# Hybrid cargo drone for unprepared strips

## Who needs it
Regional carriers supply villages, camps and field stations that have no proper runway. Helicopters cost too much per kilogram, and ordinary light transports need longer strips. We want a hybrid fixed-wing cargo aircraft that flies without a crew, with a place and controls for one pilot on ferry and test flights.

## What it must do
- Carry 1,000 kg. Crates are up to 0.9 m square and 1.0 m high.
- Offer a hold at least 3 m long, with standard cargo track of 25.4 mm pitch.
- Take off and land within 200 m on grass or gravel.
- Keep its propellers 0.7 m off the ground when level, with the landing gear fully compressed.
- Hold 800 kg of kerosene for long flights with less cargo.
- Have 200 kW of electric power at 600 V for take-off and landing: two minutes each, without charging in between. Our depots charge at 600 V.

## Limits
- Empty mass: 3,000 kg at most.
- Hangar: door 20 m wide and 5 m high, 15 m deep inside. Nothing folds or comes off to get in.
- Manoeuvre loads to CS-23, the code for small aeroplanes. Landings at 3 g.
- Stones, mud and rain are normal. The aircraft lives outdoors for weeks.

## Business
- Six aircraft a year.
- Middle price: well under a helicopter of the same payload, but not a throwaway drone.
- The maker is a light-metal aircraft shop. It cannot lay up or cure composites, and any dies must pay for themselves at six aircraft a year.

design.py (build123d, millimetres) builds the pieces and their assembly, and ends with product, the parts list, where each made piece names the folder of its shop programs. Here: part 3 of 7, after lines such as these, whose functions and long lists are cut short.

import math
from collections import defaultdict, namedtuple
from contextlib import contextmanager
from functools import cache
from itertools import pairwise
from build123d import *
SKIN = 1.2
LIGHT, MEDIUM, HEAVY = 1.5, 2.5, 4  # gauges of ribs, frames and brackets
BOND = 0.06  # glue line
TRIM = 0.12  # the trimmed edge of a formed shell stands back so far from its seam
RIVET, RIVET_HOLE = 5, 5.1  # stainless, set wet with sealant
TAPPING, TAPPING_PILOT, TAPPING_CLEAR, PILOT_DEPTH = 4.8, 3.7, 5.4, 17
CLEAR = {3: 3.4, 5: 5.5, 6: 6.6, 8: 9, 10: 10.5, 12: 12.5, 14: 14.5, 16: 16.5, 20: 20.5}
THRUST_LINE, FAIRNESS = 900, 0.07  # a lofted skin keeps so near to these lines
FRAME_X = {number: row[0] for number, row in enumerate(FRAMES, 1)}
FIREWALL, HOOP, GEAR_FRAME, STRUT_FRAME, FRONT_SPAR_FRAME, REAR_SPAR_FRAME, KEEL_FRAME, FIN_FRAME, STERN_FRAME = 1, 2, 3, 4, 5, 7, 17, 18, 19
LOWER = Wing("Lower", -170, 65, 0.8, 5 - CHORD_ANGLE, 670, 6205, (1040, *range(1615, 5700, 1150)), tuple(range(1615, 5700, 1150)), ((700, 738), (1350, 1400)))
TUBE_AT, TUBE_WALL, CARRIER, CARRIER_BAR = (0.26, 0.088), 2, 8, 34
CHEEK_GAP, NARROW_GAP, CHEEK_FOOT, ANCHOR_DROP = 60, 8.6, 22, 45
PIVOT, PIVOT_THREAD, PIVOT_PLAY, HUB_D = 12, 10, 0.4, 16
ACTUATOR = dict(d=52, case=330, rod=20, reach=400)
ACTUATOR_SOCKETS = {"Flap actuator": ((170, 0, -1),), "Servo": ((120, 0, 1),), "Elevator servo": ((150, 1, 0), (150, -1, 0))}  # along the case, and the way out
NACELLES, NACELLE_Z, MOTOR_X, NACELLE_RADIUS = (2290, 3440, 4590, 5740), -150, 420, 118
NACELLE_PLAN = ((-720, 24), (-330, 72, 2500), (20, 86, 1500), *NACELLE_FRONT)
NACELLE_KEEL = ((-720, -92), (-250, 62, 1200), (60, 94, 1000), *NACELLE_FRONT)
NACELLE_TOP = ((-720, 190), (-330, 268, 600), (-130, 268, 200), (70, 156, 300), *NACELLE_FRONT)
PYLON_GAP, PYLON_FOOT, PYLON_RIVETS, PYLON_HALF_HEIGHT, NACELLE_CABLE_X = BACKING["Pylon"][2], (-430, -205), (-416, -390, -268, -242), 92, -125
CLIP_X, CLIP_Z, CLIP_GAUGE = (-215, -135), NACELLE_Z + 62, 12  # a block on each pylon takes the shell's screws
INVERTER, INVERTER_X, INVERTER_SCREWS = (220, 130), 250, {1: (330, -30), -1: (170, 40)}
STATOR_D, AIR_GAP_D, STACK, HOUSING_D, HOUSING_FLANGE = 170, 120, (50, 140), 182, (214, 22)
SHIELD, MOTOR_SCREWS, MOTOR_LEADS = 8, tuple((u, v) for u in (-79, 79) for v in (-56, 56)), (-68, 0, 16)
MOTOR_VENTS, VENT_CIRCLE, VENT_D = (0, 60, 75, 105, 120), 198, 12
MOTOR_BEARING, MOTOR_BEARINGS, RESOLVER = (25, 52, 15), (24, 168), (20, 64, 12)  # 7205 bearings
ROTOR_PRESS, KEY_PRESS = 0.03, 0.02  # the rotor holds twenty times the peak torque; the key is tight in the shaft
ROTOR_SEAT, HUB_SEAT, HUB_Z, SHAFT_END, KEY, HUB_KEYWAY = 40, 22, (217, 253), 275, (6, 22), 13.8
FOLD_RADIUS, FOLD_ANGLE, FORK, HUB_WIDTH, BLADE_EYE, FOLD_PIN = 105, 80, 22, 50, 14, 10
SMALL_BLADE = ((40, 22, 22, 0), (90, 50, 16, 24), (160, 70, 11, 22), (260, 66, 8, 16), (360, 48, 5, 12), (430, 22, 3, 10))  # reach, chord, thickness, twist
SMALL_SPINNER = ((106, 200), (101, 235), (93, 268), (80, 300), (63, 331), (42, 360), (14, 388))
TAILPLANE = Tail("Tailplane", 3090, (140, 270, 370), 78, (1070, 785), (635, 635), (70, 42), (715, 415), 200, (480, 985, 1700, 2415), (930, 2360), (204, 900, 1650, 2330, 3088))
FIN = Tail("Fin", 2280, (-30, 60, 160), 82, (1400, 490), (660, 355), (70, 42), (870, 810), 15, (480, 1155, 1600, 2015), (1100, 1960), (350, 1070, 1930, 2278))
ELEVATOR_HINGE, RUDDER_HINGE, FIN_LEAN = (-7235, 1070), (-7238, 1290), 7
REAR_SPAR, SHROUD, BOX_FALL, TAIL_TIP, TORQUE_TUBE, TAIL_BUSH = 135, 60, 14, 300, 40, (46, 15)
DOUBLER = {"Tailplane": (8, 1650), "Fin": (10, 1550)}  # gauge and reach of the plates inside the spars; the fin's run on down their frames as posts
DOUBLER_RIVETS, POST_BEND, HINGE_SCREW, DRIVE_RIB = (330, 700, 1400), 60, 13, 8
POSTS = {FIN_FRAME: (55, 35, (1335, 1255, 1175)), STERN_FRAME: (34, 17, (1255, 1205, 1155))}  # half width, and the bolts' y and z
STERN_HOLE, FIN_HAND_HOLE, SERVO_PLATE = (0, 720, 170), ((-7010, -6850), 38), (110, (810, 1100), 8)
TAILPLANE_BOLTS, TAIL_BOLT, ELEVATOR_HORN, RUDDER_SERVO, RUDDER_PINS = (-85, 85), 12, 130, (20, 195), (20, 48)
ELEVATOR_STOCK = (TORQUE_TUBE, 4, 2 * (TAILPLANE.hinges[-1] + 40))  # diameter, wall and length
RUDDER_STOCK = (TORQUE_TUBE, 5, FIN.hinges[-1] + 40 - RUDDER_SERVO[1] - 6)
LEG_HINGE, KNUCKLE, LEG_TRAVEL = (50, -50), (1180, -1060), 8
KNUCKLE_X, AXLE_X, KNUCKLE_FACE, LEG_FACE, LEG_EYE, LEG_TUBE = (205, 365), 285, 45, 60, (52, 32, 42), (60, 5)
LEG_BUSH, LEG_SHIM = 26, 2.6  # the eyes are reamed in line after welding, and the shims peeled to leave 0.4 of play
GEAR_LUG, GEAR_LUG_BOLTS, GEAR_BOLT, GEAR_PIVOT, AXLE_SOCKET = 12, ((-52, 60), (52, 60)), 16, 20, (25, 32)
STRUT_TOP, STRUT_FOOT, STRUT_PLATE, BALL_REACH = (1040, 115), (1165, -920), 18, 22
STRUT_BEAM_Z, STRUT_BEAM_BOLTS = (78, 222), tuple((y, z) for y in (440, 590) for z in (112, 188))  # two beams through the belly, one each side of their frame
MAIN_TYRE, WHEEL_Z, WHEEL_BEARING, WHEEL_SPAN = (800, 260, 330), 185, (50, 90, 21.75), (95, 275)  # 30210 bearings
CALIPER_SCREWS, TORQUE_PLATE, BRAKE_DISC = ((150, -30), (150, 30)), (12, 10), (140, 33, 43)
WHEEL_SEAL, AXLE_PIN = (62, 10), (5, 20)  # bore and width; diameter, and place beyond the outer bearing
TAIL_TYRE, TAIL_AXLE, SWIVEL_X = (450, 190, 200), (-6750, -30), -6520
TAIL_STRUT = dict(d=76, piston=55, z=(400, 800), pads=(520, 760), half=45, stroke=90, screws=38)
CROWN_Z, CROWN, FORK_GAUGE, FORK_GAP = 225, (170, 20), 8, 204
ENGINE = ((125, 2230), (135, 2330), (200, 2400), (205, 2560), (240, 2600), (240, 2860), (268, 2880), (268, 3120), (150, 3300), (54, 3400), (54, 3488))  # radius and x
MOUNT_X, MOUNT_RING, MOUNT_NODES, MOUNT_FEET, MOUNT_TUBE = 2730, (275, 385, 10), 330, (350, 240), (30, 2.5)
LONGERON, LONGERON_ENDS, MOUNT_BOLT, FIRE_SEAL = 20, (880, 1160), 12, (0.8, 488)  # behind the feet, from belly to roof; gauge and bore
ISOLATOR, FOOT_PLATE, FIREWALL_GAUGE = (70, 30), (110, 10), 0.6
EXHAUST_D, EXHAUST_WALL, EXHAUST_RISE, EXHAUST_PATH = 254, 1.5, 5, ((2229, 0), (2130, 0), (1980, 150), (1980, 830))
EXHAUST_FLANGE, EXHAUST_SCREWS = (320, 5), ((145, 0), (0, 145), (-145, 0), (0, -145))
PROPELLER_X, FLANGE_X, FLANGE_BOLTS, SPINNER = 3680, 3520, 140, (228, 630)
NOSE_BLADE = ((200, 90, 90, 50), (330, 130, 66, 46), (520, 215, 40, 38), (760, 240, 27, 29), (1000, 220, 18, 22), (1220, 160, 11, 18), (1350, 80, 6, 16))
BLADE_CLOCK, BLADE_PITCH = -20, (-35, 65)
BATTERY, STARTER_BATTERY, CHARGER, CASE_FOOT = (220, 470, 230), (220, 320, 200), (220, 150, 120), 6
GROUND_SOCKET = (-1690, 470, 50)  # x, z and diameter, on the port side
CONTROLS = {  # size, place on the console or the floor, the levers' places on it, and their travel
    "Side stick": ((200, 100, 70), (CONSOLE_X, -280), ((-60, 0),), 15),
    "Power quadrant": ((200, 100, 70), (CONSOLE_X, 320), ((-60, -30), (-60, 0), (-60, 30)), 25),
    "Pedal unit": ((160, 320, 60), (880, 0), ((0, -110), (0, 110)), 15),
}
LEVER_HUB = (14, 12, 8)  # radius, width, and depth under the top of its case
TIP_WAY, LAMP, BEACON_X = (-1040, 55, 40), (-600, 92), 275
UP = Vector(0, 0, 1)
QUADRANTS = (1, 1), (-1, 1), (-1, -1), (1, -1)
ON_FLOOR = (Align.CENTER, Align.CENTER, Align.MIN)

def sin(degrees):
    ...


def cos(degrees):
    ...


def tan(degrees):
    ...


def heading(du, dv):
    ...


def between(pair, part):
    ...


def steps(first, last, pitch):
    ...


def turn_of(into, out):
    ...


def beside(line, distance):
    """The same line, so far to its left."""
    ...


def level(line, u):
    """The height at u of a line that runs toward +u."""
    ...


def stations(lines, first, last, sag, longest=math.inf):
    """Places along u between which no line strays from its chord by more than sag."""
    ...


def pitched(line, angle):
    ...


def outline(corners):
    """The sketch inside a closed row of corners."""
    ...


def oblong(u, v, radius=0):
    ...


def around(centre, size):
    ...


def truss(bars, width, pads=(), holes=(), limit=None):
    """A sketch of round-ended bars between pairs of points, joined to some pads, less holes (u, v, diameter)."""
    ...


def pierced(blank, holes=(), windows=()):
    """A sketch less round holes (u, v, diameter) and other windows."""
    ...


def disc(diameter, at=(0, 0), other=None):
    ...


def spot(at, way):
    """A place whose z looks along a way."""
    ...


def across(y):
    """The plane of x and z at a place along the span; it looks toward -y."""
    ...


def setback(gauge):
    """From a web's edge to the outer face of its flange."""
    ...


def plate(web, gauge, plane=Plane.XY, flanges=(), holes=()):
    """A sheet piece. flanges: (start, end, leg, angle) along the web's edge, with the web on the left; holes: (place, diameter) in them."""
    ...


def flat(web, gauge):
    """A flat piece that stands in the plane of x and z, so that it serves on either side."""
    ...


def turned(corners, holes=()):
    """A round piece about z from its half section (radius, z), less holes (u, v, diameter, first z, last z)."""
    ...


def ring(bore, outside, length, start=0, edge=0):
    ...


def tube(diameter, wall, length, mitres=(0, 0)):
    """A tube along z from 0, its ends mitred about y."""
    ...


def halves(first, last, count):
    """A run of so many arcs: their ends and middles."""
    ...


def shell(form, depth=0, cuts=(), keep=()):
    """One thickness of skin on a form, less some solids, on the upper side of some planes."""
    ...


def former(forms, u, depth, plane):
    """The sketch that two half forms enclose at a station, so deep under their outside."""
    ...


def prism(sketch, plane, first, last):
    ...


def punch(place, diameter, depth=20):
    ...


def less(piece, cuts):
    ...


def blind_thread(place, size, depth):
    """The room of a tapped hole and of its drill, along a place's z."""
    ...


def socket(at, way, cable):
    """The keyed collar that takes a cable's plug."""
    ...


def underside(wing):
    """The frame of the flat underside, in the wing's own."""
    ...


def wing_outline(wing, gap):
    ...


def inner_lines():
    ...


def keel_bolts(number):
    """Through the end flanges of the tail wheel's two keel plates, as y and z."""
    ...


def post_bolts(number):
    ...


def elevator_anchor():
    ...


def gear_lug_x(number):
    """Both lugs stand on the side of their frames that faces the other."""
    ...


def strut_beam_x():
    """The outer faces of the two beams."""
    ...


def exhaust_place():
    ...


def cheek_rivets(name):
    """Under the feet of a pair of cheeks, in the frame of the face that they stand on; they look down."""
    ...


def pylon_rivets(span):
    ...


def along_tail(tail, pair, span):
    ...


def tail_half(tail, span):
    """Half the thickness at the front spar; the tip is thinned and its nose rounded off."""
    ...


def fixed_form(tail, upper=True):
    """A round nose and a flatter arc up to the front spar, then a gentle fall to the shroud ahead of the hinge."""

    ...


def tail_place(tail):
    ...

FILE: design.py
def fixed_rib(tail, number):
    """From web to web; its cleats are narrow, to pass inside the spars' flanges."""
    span, sweep_angle = tail.ribs[number - 1] + LIGHT / 2, heading(tail.span, tail.front[0] - tail.front[1])
    webs = MEDIUM + DOUBLER[tail.name][0] * (span < DOUBLER[tail.name][1])
    rear = REAR_SPAR + webs + setback(LIGHT)
    front = along_tail(tail, tail.front, span) - webs / cos(sweep_angle) - setback(LIGHT) * tan(45 - sweep_angle / 2)
    with BuildSketch() as web:
        add(former([fixed_form(tail, upper) for upper in (True, False)], span, SKIN + 0.15, across(span)))
        corners = ((rear, 14), (rear + 32, 14, 4), (rear + 32, 100), (front - 32, 100), (front - 32, 14, 4), (front, 14))
        add(outline(corners[::-1] + tuple((u, -v, *radius) for u, v, *radius in corners)), mode=Mode.INTERSECT)
    holes = [(x, 0, round(tail_half(tail, span) - 4)) for x in steps(REAR_SPAR + MEDIUM + 85, front - 80, 110)]
    return plate(pierced(web.sketch, holes), LIGHT, across(LIGHT / 2), [((rear, 14), (rear, -14), 25, 90), ((front, -14), (front, 14), 25, 90 - sweep_angle)])


def fixed_tip_rib(tail):
    web = former([fixed_form(tail, upper) for upper in (True, False)], tail.span, 0, across(tail.span))
    return flat(pierced(web, [(BEACON_X, 0, 12)] * (tail is FIN)), MEDIUM)


def tail_bracket_place(span):
    return Pos(REAR_SPAR, span, 0)


def rudder_servo_screws():
    return [spot((REAR_SPAR + MEDIUM + DOUBLER["Fin"][0], span, z), (1, 0, 0)) for span in (RUDDER_SERVO[0] + 75, RUDDER_SERVO[1] - 20) for z in (-22, 22)]


def hinge_screws(tail, span):
    """From inside the rear spar, through its doubler or a hinge pad."""
    gauge, reach = DOUBLER[tail.name]
    return [spot((REAR_SPAR + MEDIUM + (gauge if span < reach else DOUBLER["Tailplane"][0]), span, z), (1, 0, 0)) for z in (-HINGE_SCREW, HINGE_SCREW)]


def spar_sweep(tail, rear):
    return 0 if rear else heading(tail.span, tail.front[0] - tail.front[1])


def spar_plane(tail, rear):
    """The outer face of a tail spar's web: x runs along it, and z looks into the box."""
    sweep_angle, way = spar_sweep(tail, rear), 1 if rear else -1
    return Plane((REAR_SPAR if rear else tail.front[0], 0, 0), x_dir=(-sin(sweep_angle), cos(sweep_angle), 0), z_dir=(way * cos(sweep_angle), way * sin(sweep_angle), 0))


def web_half(tail, rear, run):
    return along_tail(tail, tail.half, run * cos(spar_sweep(tail, rear))) - BOX_FALL * rear - SKIN - setback(MEDIUM) * (1 - 0.05 * rear)


def web_holes(tail, rear, reach):
    """(run, height, diameter) in a tail spar's web, and in its doubler."""
    local = lambda place: tuple(spar_plane(tail, rear).to_local_coords(place.position))[:2]
    holes = [(*local(place), CLEAR[8]) for span in tail.hinges * rear if span < reach for place in hinge_screws(tail, span)] + [(run, 0, RIVET_HOLE) for run in DOUBLER_RIVETS]
    if tail is TAILPLANE:
        return holes + [(-u, v, diameter) for u, v, diameter in holes] + [(y, 0, CLEAR[TAIL_BOLT]) for y in TAILPLANE_BOLTS]
    return holes + [(*local(place), CLEAR[8]) for place in rudder_servo_screws() * rear] + [(RUDDER_SERVO[0] + 120, 0, 16)] * rear


def post_knee(rear):
    """Where a fin post turns upright to lie on its frame: the run at which the bend starts, its angle, and the height at which it ends."""
    plane, fold = spar_plane(FIN, rear).offset(MEDIUM), FIN_LEAN + spar_sweep(FIN, rear)
    placed = lambda run: (tail_place(FIN) * Pos(plane.from_local_coords((run, 0)))).position
    knee = (placed(0).X - FRAME_X[STERN_FRAME if rear else FIN_FRAME]) / sin(fold)
    reach = (POST_BEND + DOUBLER["Fin"][0] * (not rear)) * tan(fold / 2)
    return knee + reach, fold, placed(knee).Z - reach


def tail_spar(tail, rear):
    """A tapered channel. The tailplane's runs from tip to tip; the fin's starts above the roof."""
    lean = 2.9 if rear else -0.6  # the skin's slope over the flange
    half, end = lambda run: web_half(tail, rear, run), (tail.span - TAIL_TIP * 0.75) / cos(spar_sweep(tail, rear))
    start = 3 if tail is TAILPLANE else post_knee(rear)[0] + 30
    edges = [((start, -half(start)), (end, -half(end))), ((end, half(end)), (start, half(start)))]
    edges += [((-b[0], b[1]), (-a[0], a[1])) for a, b in edges[::-1] if tail is TAILPLANE]
    web = pierced(outline([point for edge in edges for point in edge]), web_holes(tail, rear, tail.span))
    return plate(web, MEDIUM, spar_plane(tail, rear), [(*edge, 20, 90 - lean) for edge in edges])


def tailplane_doubler(rear):
    """It carries the root moment across the middle."""
    gauge, reach = DOUBLER["Tailplane"]
    half = web_half(TAILPLANE, rear, 300) - 1
    side = ((-reach, -18, 8), (-300, -half, 500), (300, -half, 500), (reach, -18, 8))
    return plate(pierced(outline(side + tuple((-u, -v, radius) for u, v, radius in side)), web_holes(TAILPLANE, rear, reach)), gauge, spar_plane(TAILPLANE, rear).offset(MEDIUM))


def fin_post(rear):
    """A doubler in the fin's spar that runs on down through the roof, bent upright to lie on its frame."""
    (gauge, reach), number, (root, fold, top) = DOUBLER["Fin"], STERN_FRAME if rear else FIN_FRAME, post_knee(rear)
    neck, _, heights = POSTS[number]
    side = ((root, -neck), (root + 20, -neck), (root + 90, 1 - web_half(FIN, rear, root + 90), 100), (reach, -18, 8))
    corners = side + tuple((u, -v, *radius) for u, v, *radius in side[::-1])
    leg = (corners[-1], corners[0], top - heights[-1] + 22, -fold if rear else fold, POST_BEND)
    bolts = [(tail_place(FIN).inverse() * spot((FRAME_X[number], y, z), (1, 0, 0)), CLEAR[TAIL_BOLT]) for y, z in post_bolts(number)]
    return plate(pierced(outline(corners), web_holes(FIN, rear, reach)), gauge, spar_plane(FIN, rear).offset(MEDIUM), [leg], bolts)


def make_hinge_pad():
    return plate(pierced(oblong((-20, 20), (-25.5, 25.5), 5), [(0, way * HINGE_SCREW, CLEAR[8]) for way in (1, -1)]), DOUBLER["Tailplane"][0], Plane.YZ)


def make_servo_plate():
    """It backs the elevator servo's cheeks, ahead of their frame, and shares the tailplane's bolts."""
    half, heights, gauge = SERVO_PLATE
    holes = [(y, ELEVATOR_HINGE[1], CLEAR[TAIL_BOLT]) for y in TAILPLANE_BOLTS] + [(*tuple((elevator_anchor() * place).position)[1:], RIVET_HOLE) for place in cheek_rivets("Actuator")]
    return plate(pierced(oblong((-half, half), heights, 20), holes), gauge, Plane.YZ)


def bracket_threads():
    return [spot((0, 0, way * HINGE_SCREW), (-1, 0, 0)) for way in (1, -1)]


def bracket_blank():
    """It stands on a rear spar, at its own x = 0, and reaches back to the hinge line."""
    arm = outline(((0, -24), (0, 24), (-60, 19, 200), (-REAR_SPAR, 19), (-REAR_SPAR, -19), (-60, -19, 200)))
    return flat(truss([], 0, [arm, disc(62, (-REAR_SPAR, 0))], [(-REAR_SPAR, 0, TAIL_BUSH[0] + 0.1)]), TAIL_BUSH[1])


def make_tail_hinge_bracket():
    return less(bracket_blank(), [blind_thread(place, 8, 20) for place in bracket_threads()])


def make_tail_bush():
    return ring(TORQUE_TUBE + 0.2, TAIL_BUSH[0], TAIL_BUSH[1], -TAIL_BUSH[1] / 2)


def make_elevator_tube():
    return tube(*ELEVATOR_STOCK)


def make_rudder_tube():
    with BuildPart() as piece:
        add(tube(*RUDDER_STOCK))
        add([punch(spot((0, 0, z), (0, 1, 0)), 10.1, 60) for z in RUDDER_PINS], mode=Mode.SUBTRACT)
    return piece.part


def make_elevator_horn():
    web = truss([((0, 0), (0, -ELEVATOR_HORN))], CARRIER_BAR, [disc(TORQUE_TUBE + 30)], [(0, 0, TORQUE_TUBE + 0.2), (0, -ELEVATOR_HORN, PIVOT + 0.05)])
    return flat(web, CARRIER)


# Nacelles and their motors. The motor's pieces lie along z, which is the aircraft's x


def nacelle_form():
    """The port half: a round keel, a flat side and a round top."""

    def point(x, v):
        radius, turn = level(NACELLE_PLAN, x), 90 * min(v, 1) + 90 * max(v - 2, 0)
        centres = (radius - level(NACELLE_KEEL, x) - 1, level(NACELLE_TOP, x) - radius + 1)
        return Vector(x, TRIM + radius * sin(turn), NACELLE_Z + between(centres, min(max(v - 1, 0), 1)) - radius * cos(turn))

    return point, stations((NACELLE_PLAN, NACELLE_KEEL, NACELLE_TOP), NACELLE_PLAN[0][0], NACELLE_PLAN[-1][0], 3 * FAIRNESS, 40), [halves(0, 1, 1), (1, 2), halves(2, 3, 1)]


def nacelle_screws():
    """Of the port shell: two into the clip on its pylon, one into the rim of the end shield."""
    out = Vector(level(NACELLE_PLAN, CLIP_X[0]) - level(NACELLE_PLAN, CLIP_X[1]), CLIP_X[1] - CLIP_X[0], 0)
    clip = [spot((x, TRIM + level(NACELLE_PLAN, x), CLIP_Z), out) for x in (CLIP_X[0] + 20, CLIP_X[1] - 20)]
    return [*clip, spot((MOTOR_X + SHIELD / 2, TRIM + NACELLE_RADIUS, NACELLE_Z), (0, 1, 0))]


@cache
def make_nacelle_shell_left():
    return shell(nacelle_form(), cuts=[prism(wing_outline(LOWER, BOND), Plane.XZ, -200, 200), *(punch(place, TAPPING_CLEAR) for place in nacelle_screws())])


def clip_blank():
    """Flat, so that it serves on either side."""
    inner, outer = [(x, PYLON_GAP / 2 + HEAVY) for x in CLIP_X], [(x, TRIM + level(NACELLE_PLAN, x) - SKIN - 0.05) for x in CLIP_X[::-1]]
    return plate(outline((*inner, *outer)), CLIP_GAUGE, Plane.XY.offset(-CLIP_GAUGE / 2))


def clip_pilots():
    return [Pos(0, 0, -CLIP_Z) * place * Pos(0, 0, -SKIN) * Rot(180, 0, 0) for place in nacelle_screws()[:2]]


def make_nacelle_clip():
    return less(clip_blank(), [place * blind_pilot() for place in clip_pilots()])


def motor_place():
    return Pos(MOTOR_X, 0, NACELLE_Z) * Rot(0, 90, 0)


def pylon(side):
    """One of two plates that carry a motor: a foot under the wing, and a flange behind the end shield."""
    edge, front = setback(HEAVY), MOTOR_X - setback(HEAVY)
    foot = [corner[:2] for corner in pitched(tuple((x, -edge) for x in PYLON_FOOT), LOWER.incidence)]
    low, high = NACELLE_Z - PYLON_HALF_HEIGHT, NACELLE_Z + PYLON_HALF_HEIGHT
    corners = ((front, low), (front, high), (60, NACELLE_Z + 112, 300), foot[1], foot[0], (foot[0][0], NACELLE_Z + 70, 30), (-300, NACELLE_Z - 5, 300), (20, NACELLE_Z - 66, 300))
    x, z = INVERTER_SCREWS[side]
    web = pierced(outline(corners), [(x, NACELLE_Z + z, CLEAR[8]), (-290, NACELLE_Z + 55, 60), (-80, NACELLE_Z + 40, 90), (60, NACELLE_Z + 22, 100)])
    holes = [(underside(LOWER) * place, RIVET_HOLE) for place in pylon_rivets(0) if place.position.Y * side > 0]
    holes += [(motor_place() * Pos(u, v, 0), CLEAR[8]) for u, v in MOTOR_SCREWS if v * side > 0]
    plane = across(PYLON_GAP / 2 + HEAVY) if side > 0 else across(-PYLON_GAP / 2)
    return plate(web, HEAVY, plane, [(*corners[:2], 31, -90 * side), (foot[1], foot[0], CHEEK_FOOT, -90 * side)], holes)


def shield_section():
    rim, spigot, seat = NACELLE_RADIUS - SKIN, STATOR_D / 2 - 0.03, MOTOR_BEARING[1] / 2 + 0.01
    start, end = MOTOR_BEARINGS[0] - 2, MOTOR_BEARINGS[0] + MOTOR_BEARING[2] + 1
    outside = ((rim, 0), (rim, SHIELD), (spigot, SHIELD), (spigot, SHIELD + 2.5), (spigot - 0.5, SHIELD + 3), (40, SHIELD + 3), (34, end))
    inside = ((seat + 0.5, end), (seat, end - 0.5), (seat, start), (22, start), (22, RESOLVER[2]), (RESOLVER[1] / 2, RESOLVER[2]), (RESOLVER[1] / 2, 0.5), (RESOLVER[1] / 2 + 0.5, 0))
    return outside + inside


def motor_vents():
    return [(way * VENT_CIRCLE / 2 * cos(turn), way * VENT_CIRCLE / 2 * sin(turn), VENT_D) for turn in MOTOR_VENTS for way in (1, -1)]


def shield_holes():
    return [MOTOR_LEADS, *((*at, CLEAR[8]) for at in MOTOR_SCREWS), *motor_vents()]


def shield_pilots():
    """For the shells' screws, in the rim."""
    return [spot((0, side * (NACELLE_RADIUS - SKIN), SHIELD / 2), (0, -side, 0)) for side in (1, -1)]


def blind_pilot():
    """For a tapping screw in the edge of a plate, along z from its mouth."""
    return turned(((0, -1), (TAPPING_PILOT / 2, -1), (TAPPING_PILOT / 2, PILOT_DEPTH), (0, PILOT_DEPTH + TAPPING_PILOT / 2 / tan(59))))


def make_end_shield():
    return less(turned(shield_section(), [(*hole, -1, 20) for hole in shield_holes()]), [place * blind_pilot() for place in shield_pilots()])


def housing_section():
    seat, front, bore = MOTOR_BEARING[1] / 2 + 0.01, MOTOR_BEARINGS[1], STATOR_D / 2
    flange, end = HOUSING_FLANGE[0] / 2, MOTOR_BEARINGS[1] + MOTOR_BEARING[2]
    outside = ((flange, SHIELD), (flange, HOUSING_FLANGE[1]), (HOUSING_D / 2, HOUSING_FLANGE[1]), (HOUSING_D / 2, front + 3), (HOUSING_D / 2 - 5, front + 8), (38, front + 8), (34, end + 6))
    inside = ((22, end + 6), (22, end), (seat, end), (seat, front + 0.5), (seat + 0.5, front), (bore - 3, front), (bore - 3, STACK[1]), (bore, STACK[1]), (bore, SHIELD + 1), (bore + 1, SHIELD))
    return outside + inside


def make_motor_housing():
    return turned(housing_section(), [(*hole, 0, HOUSING_FLANGE[1]) for hole in (*((*at, 8) for at in MOTOR_SCREWS), *motor_vents())])


def shaft_section():
    journal, seat, hub, stub = MOTOR_BEARING[0] / 2, (ROTOR_SEAT + ROTOR_PRESS) / 2, HUB_SEAT / 2 - 0.01, RESOLVER[0] / 2 - 0.02
    rear, front = MOTOR_BEARINGS[0] + MOTOR_BEARING[2], MOTOR_BEARINGS[1]
    back = ((0, -2), (stub - 0.5, -2), (stub, -1.5), (stub, RESOLVER[2]), (journal - 0.5, RESOLVER[2]), (journal, RESOLVER[2] + 0.5), (journal, rear), (15.5, rear), (15.5, STACK[0] - 6), (24, STACK[0] - 6))
    ahead = ((24, STACK[0]), (seat, STACK[0]), (seat, STACK[1]), (15.5, STACK[1] + 6), (15.5, front), (journal, front), (journal, HUB_Z[0] - 0.5), (journal - 0.5, HUB_Z[0]), (hub, HUB_Z[0]), (hub, HUB_Z[1] - 6), (10, HUB_Z[1] - 5), (10, SHAFT_END - 1.5), (8.5, SHAFT_END), (0, SHAFT_END))
    return back + ahead


def key_sketch(tight=0):
    with BuildSketch() as sketch:
        SlotOverall(KEY[1], KEY[0] + tight, rotation=90)
    return sketch.sketch


def key_plane():
    """The floor of the shaft's keyway, which looks along y."""
    return Plane((0, HUB_SEAT / 2 - 3.5, sum(HUB_Z) / 2), x_dir=(-1, 0, 0), z_dir=(0, 1, 0))


def make_motor_shaft():
    with BuildPart() as shaft:
        add(turned(shaft_section(), [(0, 0, 6, SHAFT_END - 22, SHAFT_END)]))
        extrude(key_plane() * key_sketch(), amount=KEY[0], mode=Mode.SUBTRACT)
    return shaft.part


def make_key():
    return prism(key_sketch(KEY_PRESS), key_plane(), 0, KEY[0])


def fork_floor():
    return FOLD_RADIUS - BLADE_EYE - 0.5


def hub_blank():
    reach, half, floor = FOLD_RADIUS + 14, HUB_WIDTH / 2, fork_floor()
    quarter = ((reach, half, 6), (floor - 16, half, 12), (floor - 34, 15, 12), (30, 15, 12), (14, half - 3, 12))
    half_way = quarter + tuple((-u, v, radius) for u, v, radius in quarter[::-1])
    return outline(half_way + tuple((-u, -v, radius) for u, v, radius in half_way))


def fork_reliefs():
    """The cutter's way out of each corner."""
    return [(u * (fork_floor() + 4.5), v * FORK / 2, 9) for u in (1, -1) for v in (1, -1)]


def hub_outline():
    return pierced(hub_blank(), fork_reliefs(), [oblong(sorted((way * fork_floor(), way * 200)), around(0, FORK)) for way in (1, -1)])


def fold_places():
    """The blades' pins: x runs out along the open blade, y along the pin and z forward."""
    return [Rot(0, 0, turn) * Pos(FOLD_RADIUS, 0, sum(HUB_Z) / 2) for turn in (0, 180)]


def make_folding_hub():
    with BuildPart() as hub:
        extrude(Plane.XY.offset(HUB_Z[0]) * pierced(hub_outline(), [(0, 0, HUB_SEAT)], [oblong(around(0, KEY[0] + KEY_PRESS), (0, HUB_KEYWAY))]), amount=HUB_Z[1] - HUB_Z[0], dir=UP)
        for place in fold_places():
            for diameter, way in ((FOLD_PIN + 0.03, 1), (8, -1)):
                with Locations(place * spot((0, 0, 0), (0, way, 0))):
                    Cylinder(diameter / 2, HUB_WIDTH, align=ON_FLOOR, mode=Mode.SUBTRACT)
    return hub.part


def blade_section(chord, thickness, twist, plane):
    """A lens about the pitch axis."""
    with BuildSketch() as sketch:
        Polygon([(chord / 2 * cos(turn), thickness / 2 * sin(turn)) for turn in range(0, 360, 30)], rotation=twist, align=None)
    return plane * sketch.sketch


def make_folding_blade():
    """Its heel meets the fork's floor when it is open, and its back when it is folded."""
    back = BLADE_EYE + 0.5
    corners = ((-back, 17), (-back, -back * tan(45 - (90 - FOLD_ANGLE) / 2), back + 1), (17, -back / sin(FOLD_ANGLE) - 17 / tan(FOLD_ANGLE)), (44, 4, 8), (44, 32, 4), (10, 32, 8))
    with BuildPart() as blade:
        extrude(Plane.XZ * pierced(outline(corners), [(0, 0, FOLD_PIN + 0.06)]), amount=(FORK - PIVOT_PLAY) / 2, both=True)
        loft([blade_section(chord - 2, thickness, twist, Plane((reach, 0, 18), x_dir=(0, 1, 0), z_dir=(1, 0, 0))) for reach, chord, thickness, twist in SMALL_BLADE])
    return blade.part


def make_small_spinner():
    """A printed dome on a post that stands on the shaft's end; the hub's forks key it."""
    line = SMALL_SPINNER
    inner, tip = beside(line, 2.5), line[-1][1]
    post = ((7, tip), (7, SHAFT_END + 6), (3.3, SHAFT_END + 6), (3.3, SHAFT_END), (inner[-1][0], SHAFT_END))
    with BuildPart() as spinner:
        add(turned((*line, *post, inner[-1][:2], *inner[-2::-1])))
        extrude(Plane.YZ * oblong((-HUB_WIDTH / 2 - 10, HUB_WIDTH / 2 + 10), (150, HUB_Z[1] + 20), 10), amount=150, both=True, mode=Mode.SUBTRACT)
    return spinner.part


def make_motor_stator():
    bore, outside = AIR_GAP_D / 2, STATOR_D / 2
    winding = lambda z, way: ((outside - 6, z), (outside - 6, z + 16 * way), (bore + 2, z + 16 * way), (bore + 2, z))
    return turned(((bore, STACK[0]), *winding(STACK[0], -1)[::-1], (outside, STACK[0]), (outside, STACK[1] - 0.5), (outside - 0.5, STACK[1]), *winding(STACK[1], 1), (bore, STACK[1])))


def make_motor_rotor():
    return ring(ROTOR_SEAT, AIR_GAP_D - 2, STACK[1] - STACK[0], STACK[0], 0.5)


def make_motor_bearing_outer():
    """Its high shoulder is at z = 0."""
    outside, width = MOTOR_BEARING[1] / 2, MOTOR_BEARING[2]
    return turned(((18.1, 0), (outside - 0.5, 0), (outside, 0.5), (outside, width), (21.1, width), (21.1, width / 2 - 0.02), (18.1, width / 2 - 0.02)))


def make_motor_bearing_inner():
    bore, width = MOTOR_BEARING[0] / 2, MOTOR_BEARING[2]
    return turned(((bore, 0), (18, 0), (18, width / 2), (21, width / 2), (21, width), (bore + 0.5, width), (bore, width - 0.5)))


def make_wave_spring():
    return ring(44, MOTOR_BEARING[1] - 1, 2)


def make_resolver_stator():
    return ring(37, *RESOLVER[1:], edge=0.3)


def make_resolver_rotor():
    return ring(RESOLVER[0], 36, RESOLVER[2], edge=0.3)


def inverter_screws():
    return [spot((x, side * PYLON_GAP / 2, NACELLE_Z + z), (0, side, 0)) for side, (x, z) in INVERTER_SCREWS.items()]


def make_inverter():
    with BuildPart() as inverter:
        extrude(Plane.XZ * oblong(around(INVERTER_X, INVERTER[0]), around(NACELLE_Z, INVERTER[1]), 8), amount=PYLON_GAP / 2, both=True)
        with Locations(*((INVERTER_X, 0, NACELLE_Z + way * (INVERTER[1] / 2 - 8)) for way in (1, -1))), GridLocations(0, 7, 1, 6):
            Box(INVERTER[0], 4, 16, mode=Mode.SUBTRACT)  # between its cooling fins
        with Locations(*inverter_screws()):
            Cylinder(4, 40, mode=Mode.SUBTRACT)
        back, front = around(INVERTER_X, INVERTER[0])
        add([socket((back, 0, NACELLE_Z), (-1, 0, 0), 14), socket((front, 0, NACELLE_Z - MOTOR_LEADS[0] - 30), (1, 0, 0), 10), socket((front, 0, NACELLE_Z - 25), (1, 0, 0), 4)])
    return inverter.part


# Actuators


def actuator_case(kind):
    """Along x from its trunnion: motor, brake, spur stage and roller screw in one tube."""
    radius = ACTUATOR["d"] / 2
    with BuildPart() as case:
        body = ((0, 10), (16, 10), (16, 36), (radius, 44), (radius, 190), (19, 200), (19, ACTUATOR["case"]), (ACTUATOR["rod"] / 2 + 0.05, ACTUATOR["case"]), (ACTUATOR["rod"] / 2 + 0.05, 60), (0, 60))
        add(Rot(0, 90, 0) * turned(body))
        extrude(Plane.XZ * disc(30), amount=(CHEEK_GAP - PIVOT_PLAY) / 2, both=True)
        extrude(Plane.XZ * disc(PIVOT + 0.05), amount=CHEEK_GAP, both=True, mode=Mode.SUBTRACT)
        add([socket((x, u * radius, v * radius), (0, u, v), 6) for x, u, v in ACTUATOR_SOCKETS[kind]])
    return case.part


def actuator_rod(reach=ACTUATOR["reach"]):
    """Along -x from the pin of its clevis."""
    with BuildPart() as rod:
        extrude(Plane.XZ * truss([((0, 0), (-42, 0))], 26), amount=NARROW_GAP / 2 + HEAVY, both=True)
        extrude(Plane.XZ * oblong((-40, 20), (-20, 20)), amount=NARROW_GAP / 2, both=True, mode=Mode.SUBTRACT)
        add(Rot(0, -90, 0) * turned(((0, 46), (ACTUATOR["rod"] / 2, 46), (ACTUATOR["rod"] / 2, reach), (0, reach))))
        extrude(Plane.XZ * disc(PIVOT + 0.05), amount=-20, mode=Mode.SUBTRACT)
        extrude(Plane.XZ * disc(CLEAR[PIVOT_THREAD]), amount=20, mode=Mode.SUBTRACT)
    return rod.part


def make_rudder_servo_case():
    """On the hinge line, with a foot that reaches the fin's rear spar."""
    first, last = RUDDER_SERVO
    with BuildPart() as case:
        extrude(across(first + 10) * disc(96), amount=last - first - 10, dir=(0, 1, 0))
        extrude(across(first + 58) * oblong((0, REAR_SPAR), (-33, 33)), amount=last - first - 58, dir=(0, 1, 0))
        extrude(across(last) * disc(30.1), amount=30, mode=Mode.SUBTRACT)
        with Locations(*rudder_servo_screws()):
            Cylinder(4, 70, mode=Mode.SUBTRACT)
    return case.part


def make_rudder_servo_shaft():
    last, stub = RUDDER_SERVO[1], TORQUE_TUBE / 2 - RUDDER_STOCK[1] - 0.1
    with BuildPart() as shaft:
        add(turned(((0, last - 29), (15, last - 29), (15, last + 1), (24, last + 1), (24, last + 6), (stub, last + 6), (stub, last + 70), (0, last + 70))))
        add([punch(spot((0, 0, last + 6 + z), (0, 1, 0)), 10.1, 60) for z in RUDDER_PINS], mode=Mode.SUBTRACT)
    return shaft.part


# Landing gear


def leg_way():
    """From the knuckle up the leg, in y and z."""
    return (Vector(LEG_HINGE) - Vector(KNUCKLE)).normalized()

def leg_eye_x(number):
    """The eyes lie outside the two lugs."""
    first, last = gear_lug_x(number)
    gap = LEG_SHIM + PIVOT_PLAY / 2
    return (last + gap, last + gap + LEG_EYE[0]) if number == GEAR_FRAME else (first - gap - LEG_EYE[0], first - gap)


def leg_ends(number):
    """Where a leg tube meets the knuckle and its eye."""
    low, high = Vector(KNUCKLE) + leg_way() * LEG_FACE, Vector(LEG_HINGE) - leg_way() * LEG_EYE[2]
    x = KNUCKLE_X[1] - 38 if number == GEAR_FRAME else KNUCKLE_X[0] + 42
    return Vector(x, low.X, low.Y), Vector(sum(leg_eye_x(number)) / 2, high.X, high.Y)


def leg_tube_place(number):
    low, high = leg_ends(number)
    way = (high - low).normalized()
    return Plane(low, x_dir=Vector(1, 0, 0) - way * way.X, z_dir=way).location


def leg_stock(number):
    """Diameter, wall, length and mitres."""
    low, high = leg_ends(number)
    return *LEG_TUBE, (high - low).length, (round(math.degrees(math.asin((high - low).normalized().X)), 3),) * 2


def make_leg_eye():
    """Its z is the hinge line; its face at +x takes the tube."""
    _, half, face = LEG_EYE
    corners = ((face, -half - 2), (face, half + 2), (-half + 4, half - 4, 24), (-half + 4, -half + 4, 24))
    return plate(pierced(outline(corners), [(0, 0, LEG_BUSH)]), LEG_EYE[0], Plane.XY.offset(-LEG_EYE[0] / 2))


def leg_bush_section():
    half, bore, outside = LEG_EYE[0] / 2, GEAR_PIVOT / 2 + 0.04, LEG_BUSH / 2 + 0.025
    return (bore, -half), (outside, -half), (outside, half - 0.6), (outside - 0.6, half), (bore, half)


def make_leg_bush():
    return turned(leg_bush_section())


def make_leg_shim():
    return ring(GEAR_PIVOT + 0.5, 40, LEG_SHIM)


def knuckle_outline():
    up, side = leg_way() * LEG_FACE, UP.cross(leg_way()) * 38
    return outline(((KNUCKLE_FACE, -46, 4), (KNUCKLE_FACE, 46, 4), (*tuple(up - side)[:2], 2), (*tuple(up + side)[:2], 2), (-25, -46, 20)))


def make_knuckle():
    with BuildPart() as knuckle:
        extrude(Plane.XZ * knuckle_outline(), amount=(KNUCKLE_X[1] - KNUCKLE_X[0]) / 2, both=True)
        radius, depth = AXLE_SOCKET[0] / 2, AXLE_SOCKET[1]
        add(spot((KNUCKLE_FACE, 0, 0), (-1, 0, 0)) * turned(((0, 0), (radius, 0), (radius, depth), (0, depth + radius / tan(59)))), mode=Mode.SUBTRACT)
    return knuckle.part


def make_strut_ear():
    pin = tuple(Vector(STRUT_FOOT) - Vector(KNUCKLE))[:2]
    return flat(truss([((0, 0), pin)], 60, holes=[(*pin, CLEAR[GEAR_BOLT])]), STRUT_PLATE)


def make_ear_block():
    """Between the two ears that take the strut's foot."""
    return flat(disc(52), 2 * BALL_REACH)


def axle_section():
    seat, (inner, outer) = WHEEL_BEARING[0] / 2 - 0.01, WHEEL_SPAN
    outside = ((0, -30), (11.5, -30), (12.45, -29), (12.45, 0), (40, 0), (40, TORQUE_PLATE[0]), (31, TORQUE_PLATE[0]), (31, inner), (seat, inner), (seat, outer - 5), (24, outer - 4.5), (24, outer + 24), (22, outer + 26))
    return (*outside, (12, outer + 26), (12, 60), (0, 60 - 12 / tan(59)))


def axle_pin_place():
    return spot((0, 0, WHEEL_SPAN[1] + AXLE_PIN[1]), (1, 0, 0))


def make_axle():
    return less(turned(axle_section()), [punch(axle_pin_place(), AXLE_PIN[0], 80)])


def make_axle_pin():
    return ring(3, AXLE_PIN[0] + 0.04, 70, -35, 0.4)


def make_wheel_seal():
    return ring(WHEEL_SEAL[0] + 0.1, WHEEL_BEARING[1] + 0.04, WHEEL_SEAL[1], edge=0.5)


def make_hub_cap():
    top = WHEEL_SPAN[1] + 34
    return turned(((0, top), (58, top, 8), (58, WHEEL_SPAN[1] - 14), (55.98, WHEEL_SPAN[1] - 14), (55.98, top - 2, 6), (0, top - 2)))


def make_torque_plate():
    web = truss([((0, 0), point) for point in CALIPER_SCREWS], 42, [disc(100)], [(0, 0, 62.2), *((*point, CLEAR[10]) for point in CALIPER_SCREWS)])
    return plate(web, TORQUE_PLATE[1], Plane.XY.offset(TORQUE_PLATE[0]))


def make_gear_lug():
    y, z = LEG_HINGE
    blank = outline(((-y - 35, z - 34, 34), (y + 35, z - 34, 34), (y + 35, 92, 12), (-y - 35, 92, 12)))
    return plate(pierced(blank, [(u, v, CLEAR[GEAR_BOLT]) for u, v in ((y, z), (-y, z), *GEAR_LUG_BOLTS)]), GEAR_LUG, Plane.YZ)


def strut_beam_holes(sides):
    return [(side * y, z, CLEAR[GEAR_BOLT]) for side in sides for y, z in STRUT_BEAM_BOLTS]


def make_strut_beam():
    """From one strut's head to the other's, so that its frame takes only their push."""
    y, z = STRUT_TOP
    windows = [oblong(sorted((side * 20, side * 370)), around(sum(STRUT_BEAM_Z) / 2, 50), 20) for side in (1, -1)]
    return flat(pierced(oblong(around(0, 2 * (y + 37)), STRUT_BEAM_Z, 30), [(y, z, CLEAR[GEAR_BOLT]), (-y, z, CLEAR[GEAR_BOLT]), *strut_beam_holes((1, -1))], windows), STRUT_PLATE)


def make_strut_packer():
    (first, low), (last, high) = STRUT_BEAM_BOLTS[0], STRUT_BEAM_BOLTS[-1]
    return flat(pierced(oblong((first - 28, last + 28), (low - 28, high + 28), 20), [*strut_beam_holes((1,)), ((first + last) / 2, (low + high) / 2, 70)]), BALL_REACH - HEAVY / 2)


def strut_ends():
    return Vector(sum(strut_beam_x()) / 2, *STRUT_TOP), Vector(KNUCKLE_X[0] - STRUT_PLATE - BALL_REACH, *STRUT_FOOT)


def strut_member(corners):
    """An eye with a spherical seat at the origin, and a body along z."""
    with BuildPart() as member:
        add(turned(corners))
        extrude(Plane.YZ * disc(68), amount=10, both=True)
        Sphere(BALL_REACH - 0.05, mode=Mode.SUBTRACT)
    return member.part


def make_strut_cylinder():
    return strut_member(((0, 24), (10, 24), (14, 50), (14, 100), (46, 150), (46, 760), (27.6, 760), (27.6, 200), (0, 200)))


def make_strut_piston():
    return strut_member(((0, 24), (10, 24), (14, 50), (14, 75), (27.5, 100), (27.5, 560), (0, 560)))


def make_strut_ball():
    """With the spacers that the bolt clamps."""
    with BuildPart() as ball:
        Sphere(BALL_REACH - 0.1)
        Cylinder(13, 2 * BALL_REACH)
        Cylinder(CLEAR[GEAR_BOLT] / 2, 3 * BALL_REACH, mode=Mode.SUBTRACT)
    return ball.part


def tyre(size, middle):
    diameter, width, rim = size
    wall = (diameter - rim) / 2
    half = ((rim / 2, 0.38 * width), *((diameter / 2 - 0.6 * wall * (1 - sin(turn) / sin(80)), width / 2 * cos(turn)) for turn in (-20, 0, 20, 38, 54, 68, 80)))
    return turned(tuple((u, middle - v) for u, v in half) + tuple((u, middle + v) for u, v in half[::-1]))


def make_main_tyre():
    return tyre(MAIN_TYRE, WHEEL_Z)


def make_main_wheel():
    """Hub, web and rim, with the brake disc on its inner side."""
    (inner, outer), seat, cup = WHEEL_SPAN, WHEEL_BEARING[1] / 2, WHEEL_BEARING[2]
    rim, half = MAIN_TYRE[2] / 2, 0.38 * MAIN_TYRE[1]
    hub = ((seat, outer), (seat, outer - cup), (38, outer - cup), (38, inner + cup), (seat, inner + cup), (seat, BRAKE_DISC[1]))
    brake = ((BRAKE_DISC[0], BRAKE_DISC[1]), (BRAKE_DISC[0], BRAKE_DISC[2]), (56, BRAKE_DISC[2]))
    web = ((56, WHEEL_Z + 20), (rim - 8, WHEEL_Z + 20), (rim - 8, WHEEL_Z - half), (rim, WHEEL_Z - half), (rim, WHEEL_Z + half), (rim - 8, WHEEL_Z + half), (rim - 14, WHEEL_Z + 60), (56, WHEEL_Z + 34), (56, outer))
    return turned(hub + brake + web)


def make_wheel_bearing_cup():
    outside = WHEEL_BEARING[1]
    return turned(((36, 0), (outside / 2, 0), (outside / 2, 17), (40.5, 17)))


def make_wheel_bearing_cone():
    bore, _, width = WHEEL_BEARING
    return turned(((bore / 2 + 1, width - 20), (36.4, width - 20), (40.45, 17), (33, width), (bore / 2 + 1, width), (bore / 2, width - 1), (bore / 2, width - 19)))


def make_axle_nut():
    with BuildPart() as nut:
        add(ring(48, 70, AXLE_PIN[1] + 4))
        with Locations((0, 0, AXLE_PIN[1] - 3.5)), PolarLocations(30, 8):
            Box(20, AXLE_PIN[0] + 1, 10, align=ON_FLOOR, mode=Mode.SUBTRACT)
    return nut.part


def make_brake_caliper():
    face = sum(TORQUE_PLATE)
    with BuildPart() as caliper:
        extrude(Plane.XY.offset(face) * oblong((98, 166), (-50, 50), 16), amount=BRAKE_DISC[2] + 10 - face, dir=UP)
        add(ring(100, 2 * BRAKE_DISC[0] + 3, BRAKE_DISC[2] - BRAKE_DISC[1] + 1, BRAKE_DISC[1] - 0.5), mode=Mode.SUBTRACT)
        with Locations(*((u, v, face) for u, v in CALIPER_SCREWS)):
            Cylinder(5, 50, mode=Mode.SUBTRACT)
        add(socket((156, 0, face), (0, 0, -1), 6))
    return caliper.part


def tail_strut_screws():
    """Through the port keel plate, as x and z."""
    return [(SWIVEL_X + u, z) for z in TAIL_STRUT["pads"] for u in (-22, 22)]


@cache
def make_keel_plate_left():
    """It carries the tail wheel's strut from frame to frame, flanged to both and to the belly."""
    back, half, top = setback(HEAVY), TAIL_STRUT["half"], TAIL_STRUT["z"][1]
    rear, front, belly = FRAME_X[FIN_FRAME] + HEAVY + back, FRAME_X[KEEL_FRAME] - HEAVY - back, beside(inner_lines()["belly"], back)
    foot = [(x, level(belly, x)) for x in (rear + 32, front - 32)]
    corners = (*foot, (front, 392), (front, 440), (front - 30, 475), (SWIVEL_X + 60, top), (rear, top), (rear, 490))
    flanges = [(*corners[:2], 22, -90), (*corners[2:4], 34, -90), (*corners[4:6], 22, -90), (*corners[6:], 34, -90)]
    bolts = [(spot((x, y, z), (1, 0, 0)), CLEAR[TAIL_BOLT]) for number, x in ((FIN_FRAME, rear - back), (KEEL_FRAME, front + back)) for y, z in keel_bolts(number) if y > 0]
    web = pierced(outline(corners), [*((x, z, CLEAR[TAIL_BOLT]) for x, z in tail_strut_screws()), (-6370, 570, 150)])
    return plate(web, HEAVY, across(half + HEAVY), flanges, bolts)


def tail_strut_threads():
    return [spot((x - SWIVEL_X, side * TAIL_STRUT["half"], z), (0, -side, 0)) for x, z in tail_strut_screws() for side in (1, -1)]


def make_tail_strut_cylinder():
    radius, bore, (low, high) = TAIL_STRUT["d"] / 2, TAIL_STRUT["piston"] / 2 + 0.05, TAIL_STRUT["z"]
    with BuildPart() as cylinder:
        with Locations(*((0, 0, z) for z in TAIL_STRUT["pads"])):
            Box(2 * radius, 2 * TAIL_STRUT["half"], 50)
        add(turned(((0, low), (radius - 0.5, low), (radius - 0.5, high), (0, high))))
        add(turned(((0, low), (bore, low), (bore, high - 60), (0, high - 60))), mode=Mode.SUBTRACT)
        with Locations(*tail_strut_threads()):
            Cylinder(TAIL_BOLT / 2, 18, align=ON_FLOOR, mode=Mode.SUBTRACT)
    return cylinder.part


def make_tail_strut_piston():
    radius, low, high = TAIL_STRUT["piston"] / 2, CROWN_Z + CROWN[1] + 18, TAIL_STRUT["z"][1] - 60 - TAIL_STRUT["stroke"]
    return turned(((0, low), (radius, low), (radius, high), (0, high)))


def crown_screws():
    return [(u * TAIL_STRUT["screws"], v * TAIL_STRUT["screws"]) for u in (1, -1) for v in (1, -1)]


def make_tail_strut_head():
    """It swivels on the piston's end, and holds the centring cam and the shimmy damper."""
    low, bore = CROWN_Z + CROWN[1], TAIL_STRUT["piston"] / 2 + 0.05
    with BuildPart() as head:
        extrude(Plane.XY.offset(low) * pierced(oblong((-53, 53), (-53, 53), 12), [(*point, TAIL_BOLT) for point in crown_screws()]), amount=17.95, dir=UP)
        add(ring(2 * bore, TAIL_STRUT["d"], 40, low + 17))
    return head.part


def make_fork_crown():
    return plate(pierced(oblong((-CROWN[0] + 55, 55), around(0, FORK_GAP)), [(*point, CLEAR[TAIL_BOLT]) for point in crown_screws()]), CROWN[1], Plane.XY.offset(CROWN_Z))


def make_fork_cheek():
    x, z, top = TAIL_AXLE[0] - SWIVEL_X, TAIL_AXLE[1], CROWN_Z + CROWN[1] - 5
    blank = outline(((55, top), (-CROWN[0] + 55, top), (x - 50, z - 12, 30), (x + 14, z - 48, 30), (55, top - 50, 30)))
    return flat(pierced(blank, [(x, z, CLEAR[20])]), FORK_GAUGE)


def make_tail_tyre():
    return tyre(TAIL_TYRE, 0)


def make_tail_wheel():
    rim, half = TAIL_TYRE[2] / 2, 0.38 * TAIL_TYRE[1]
    side = ((20.05, half + 8), (38, half + 8), (38, 12), (rim - 7, 12), (rim - 7, half), (rim, half))
    return turned(side[::-1] + tuple((u, -v, *radius) for u, v, *radius in side))


def make_tail_wheel_sleeve():
    inner, half = 0.38 * TAIL_TYRE[1] + 8.2, FORK_GAP / 2
    side = ((CLEAR[20] / 2, half), (26, half), (26, inner), (20, inner))
    return turned(side[::-1] + tuple((u, -v) for u, v in side))


# Nose engine. Its pieces lie along z, which is the aircraft's x


def thrust_place():
    return Pos(0, 0, THRUST_LINE) * Rot(0, 90, 0)


def engine_pads():
    return [(MOUNT_NODES * cos(turn), MOUNT_NODES * sin(turn)) for turn in (45, 135, 225, 315)]


def pad_x():
    return MOUNT_X + MOUNT_RING[2] + FIRE_SEAL[0] + ISOLATOR[1]


def make_engine():
    """Exhaust, turbine, combustor, compressor, accessories and reduction gear, with four mounting pads."""
    back, front = ENGINE[0], ENGINE[-1]
    with BuildPart() as engine:
        add(turned(((0, back[1] + 90), (back[0] - 12, back[1] + 90), (back[0] - 12, back[1]), (EXHAUST_FLANGE[0] / 2, back[1]), (EXHAUST_FLANGE[0] / 2, back[1] + 16), (back[0] + 10, back[1] + 16), *ENGINE[1:], (40.05, front[1]), (40.05, front[1] - 80), (0, front[1] - 80)), [(u, v, 8, back[1], back[1] + 16) for u, v in EXHAUST_SCREWS]))
        extrude(Plane.XY.offset(pad_x()) * truss([((0, 0), point) for point in engine_pads()], 70), amount=60, dir=UP)
        with Locations((300, 0, 2990)):
            Box(110, 230, 260)  # air inlet
        with Locations((-285, 0, 2960)):
            Cylinder(62, 240)  # starter-generator
        with Locations(*((u, v, pad_x()) for u, v in engine_pads())):
            Cylinder(8, 90, mode=Mode.SUBTRACT)
    return engine.part


def flange_bolts():
    return [(FLANGE_BOLTS / 2 * cos(turn), FLANGE_BOLTS / 2 * sin(turn)) for turn in range(0, 360, 45)]


def make_engine_shaft():
    front = ENGINE[-1][1]
    corners = ((0, front - 79), (40, front - 79), (40, FLANGE_X - 16), (92, FLANGE_X - 16), (92, FLANGE_X), (40, FLANGE_X), (40, FLANGE_X + 10), (0, FLANGE_X + 10))
    return turned(corners, [(u, v, CLEAR[14], FLANGE_X - 20, FLANGE_X + 1) for u, v in flange_bolts()])


def blade_places():
    """z runs out along each blade, and y forward."""
    return [Pos(0, 0, PROPELLER_X) * Rot(0, 0, 90 + BLADE_CLOCK + 72 * k) * Plane((0, 0, 0), x_dir=(0, 1, 0), z_dir=(1, 0, 0)).location for k in range(5)]


def make_propeller_hub():
    corners = ((0, FLANGE_X + 11), (40.05, FLANGE_X + 11), (40.05, FLANGE_X), (SPINNER[0] - 4, FLANGE_X), (SPINNER[0] - 4, FLANGE_X + 4), (92, FLANGE_X + 4), (92, PROPELLER_X - 80), (125, PROPELLER_X - 60), (125, PROPELLER_X + 60), (75, PROPELLER_X + 90), (75, PROPELLER_X + 230), (0, PROPELLER_X + 230))
    with BuildPart() as hub:
        add(turned(corners, [(u, v, 14, FLANGE_X - 1, FLANGE_X + 32) for u, v in flange_bolts()]))
        with Locations(*blade_places()):
            Cylinder(58, 165, align=ON_FLOOR)
        with Locations(*(place * Pos(0, 0, 90) for place in blade_places())):
            Cylinder(NOSE_BLADE[0][1] / 2 + 0.1, 100, align=ON_FLOOR, mode=Mode.SUBTRACT)
    return hub.part


def make_propeller_blade():
    with BuildPart() as blade:
        with Locations((0, 0, 90.1)):
            Cylinder(NOSE_BLADE[0][1] / 2, NOSE_BLADE[0][0] - 80, align=ON_FLOOR)
        loft([blade_section(chord - 2, thickness - 2, twist, Plane.XY.offset(reach)) for reach, chord, thickness, twist in NOSE_BLADE])
    return blade.part


def make_spinner():
    radius, length = SPINNER
    line = tuple((radius * (1 - part**2.4) ** 0.75, FLANGE_X + part * length) for part in (0, 0.15, 0.3, 0.43, 0.55, 0.66, 0.76, 0.85, 0.92, 0.97, 0.995))
    with BuildPart() as spinner:
        add(turned((*line, (0, FLANGE_X + length), (0, line[7][1]), *beside(line, 3.95)[7:0:-2], (radius - 3.95, FLANGE_X + 4), (radius - 3.95, FLANGE_X))))
        with Locations(*blade_places()):
            Cylinder(62, 300, align=ON_FLOOR, mode=Mode.SUBTRACT)
    return spinner.part


def make_mount_ring():
    inner, outer, gauge = MOUNT_RING
    return plate(pierced(disc(2 * outer), [(0, 0, 2 * inner), *((u, v, CLEAR[GEAR_BOLT]) for u, v in engine_pads())]), gauge, Plane.XY.offset(MOUNT_X))


def foot_x():
    return FRAME_X[FIREWALL] + HEAVY + FIREWALL_GAUGE


def mount_tube_ends(side_tube):
    """Two tubes run from each foot to the two nearest nodes of the ring: one over or under the engine, one beside it."""
    (u, v), z = MOUNT_FEET, foot_x() + FOOT_PLATE[1]
    low, high = ((u - 32, v), (22, MOUNT_NODES)) if side_tube else ((u, v - 32), (MOUNT_NODES, 22))
    return [(Vector(a * low[0], b * low[1], z), Vector(a * high[0], b * high[1], MOUNT_X)) for a, b in QUADRANTS]


def mount_tube_places(side_tube):
    ways = [(low, (high - low).normalized()) for low, high in mount_tube_ends(side_tube)]
    return [Plane(low, x_dir=way * way.Z - UP, z_dir=way).location for low, way in ways]


def mount_stock(side_tube):
    low, high = mount_tube_ends(side_tube)[0]
    return *MOUNT_TUBE, (high - low).length, (round((high - low).get_angle(UP), 3),) * 2


def make_mount_tube():
    return tube(*mount_stock(False))


def make_side_mount_tube():
    return tube(*mount_stock(True))


def make_mount_foot():
    return plate(pierced(oblong((-FOOT_PLATE[0] / 2 - 5, 30), (-FOOT_PLATE[0] / 2 - 5, 30), 20), [(0, 0, CLEAR[MOUNT_BOLT])]), FOOT_PLATE[1])


def make_isolator():
    return ring(CLEAR[GEAR_BOLT], *ISOLATOR)


def exhaust_mitres(number):
    """Three lengths make the elbow; the last is cut away to face forward."""
    ways = [Vector(b) - Vector(a) for a, b in zip(EXHAUST_PATH, EXHAUST_PATH[1:])]
    halves = [0, *(math.degrees(turn_of(a, b)) / 2 for a, b in zip(ways, ways[1:])), -30]
    return ways[number - 1].length, (round(-halves[number - 1], 3), round(halves[number], 3))


def make_exhaust_flange():
    diameter, gauge = EXHAUST_FLANGE
    return plate(pierced(disc(diameter), [(0, 0, EXHAUST_D + 0.3), *((*at, CLEAR[8]) for at in EXHAUST_SCREWS)]), gauge)


def exhaust_pipe(number):
    return tube(EXHAUST_D, EXHAUST_WALL, *exhaust_mitres(number))


def exhaust_pipe_place(number):
    a, b = (Vector(point) for point in EXHAUST_PATH[number - 1 : number + 1])
    return exhaust_place() * Plane(a, x_dir=(b - a).cross(UP), z_dir=b - a).location


# Equipment


def case_screws(size, at=(0, 0)):
    return [(at[0] + way * 0.3 * size[0], at[1]) for way in (1, -1)]


def case(size):
    """A unit that is screwed down from below, with a keyed socket on its top."""
    with BuildPart() as unit:
        extrude(oblong(around(0, size[0]), around(0, size[1]), 10), amount=size[2], dir=UP)
        chamfer(unit.edges().group_by(Axis.Z)[-1], 3)
        extrude(Plane.XY.offset(size[2]) * pierced(disc(34), [(0, 0, 26)], [oblong((10, 15), (-2, 2))]), amount=14, dir=UP)
        with Locations(*case_screws(size)):
            Cylinder(4, 20, align=ON_FLOOR, mode=Mode.SUBTRACT)
    return unit.part


def foot_screws(size, at=(0, 0)):
    """A battery has four, the other units two."""
    return [(at[0] + way * (size[0] / 2 - 13), at[1] + v) for way in (1, -1) for v in ((-130, 130) if size in (BATTERY, STARTER_BATTERY) else (0,))]


def rack_case(size, sockets=((0, 0, 20),)):
    """A unit that is screwed down from above, through feet in recesses of its ends. sockets: (u, v, cable) on its top."""
    with BuildPart() as unit:
        extrude(oblong(around(0, size[0]), around(0, size[1]), 10), amount=size[2], dir=UP)
        chamfer(unit.edges().group_by(Axis.Z)[-1], 3)
        with Locations(*((u, v, CASE_FOOT) for u, v in foot_screws(size))):
            Box(30, 30, size[2], align=ON_FLOOR, mode=Mode.SUBTRACT)
            Hole(CLEAR[8] / 2)
        add([socket((u, v, size[2]), UP, cable) for u, v, cable in sockets])
    return unit.part


@cache
def box_sockets():
    """(u, v, cable) of each socket in the contactor box's lid, by its kind, number and side."""
    sockets = {("charger", 0, 1): (60, 0, 14), ("charger", 1, 1): (25, 0, 12), ("ground", 0, 1): (10, 36, 14), ("board", 0, 1): (-100, 0, 6), ("board", 1, 1): (-78, 0, 6)}
    for side in (1, -1):
        sockets |= {("power", k, side): (105 - 35 * k, side * 108, 14) for k in range(7)} | {("starter", 0, side): (-132, side * 108, 12)}
        sockets |= {("loom", k, side): (130 - 22 * (k - (k > 6)), side * 72, 12 if (k, side) == (8, 1) else 6) for k in (0, 1, 2, 3, 4, 5, 7, 8, 9)}
        sockets |= {("tail", k, side): (-130 + 22 * k, side * 72, 6) for k in range(3 if side > 0 else 1)}
        sockets |= {("bay", k, side): (-100 + 22 * k, side * 36, 6) for k in range(2 if side > 0 else 3)}
    return sockets


def ground_socket_rivets():
    return [(GROUND_SOCKET[0] + u * 30, GROUND_SOCKET[1] + v * 30) for u, v in QUADRANTS]


def make_ground_socket():
    """Its flange lies on the outside, at its own y = 0, under a sprung lid."""
    with BuildPart() as unit:
        extrude(across(0) * pierced(oblong((-42, 42), (-42, 42), 10), [(x - GROUND_SOCKET[0], z - GROUND_SOCKET[1], RIVET_HOLE) for x, z in ground_socket_rivets()]), amount=HEAVY, dir=(0, 1, 0))
        add(prism(disc(GROUND_SOCKET[2] - 0.5), Plane.XZ, -10, 55))
    return unit.part


def lever_places(name):
    size, _, spots, _ = CONTROLS[name]
    return [Pos(u, v, size[2] - LEVER_HUB[2]) for u, v in spots]


def lever_hub(name, play=0):
    """A ball for the stick, a drum for the others."""
    radius, width, _ = LEVER_HUB
    with BuildPart() as hub:
        Sphere(radius + play) if name == "Side stick" else Cylinder(radius + play, width + 2 * play, rotation=(90, 0, 0))
    return hub.part
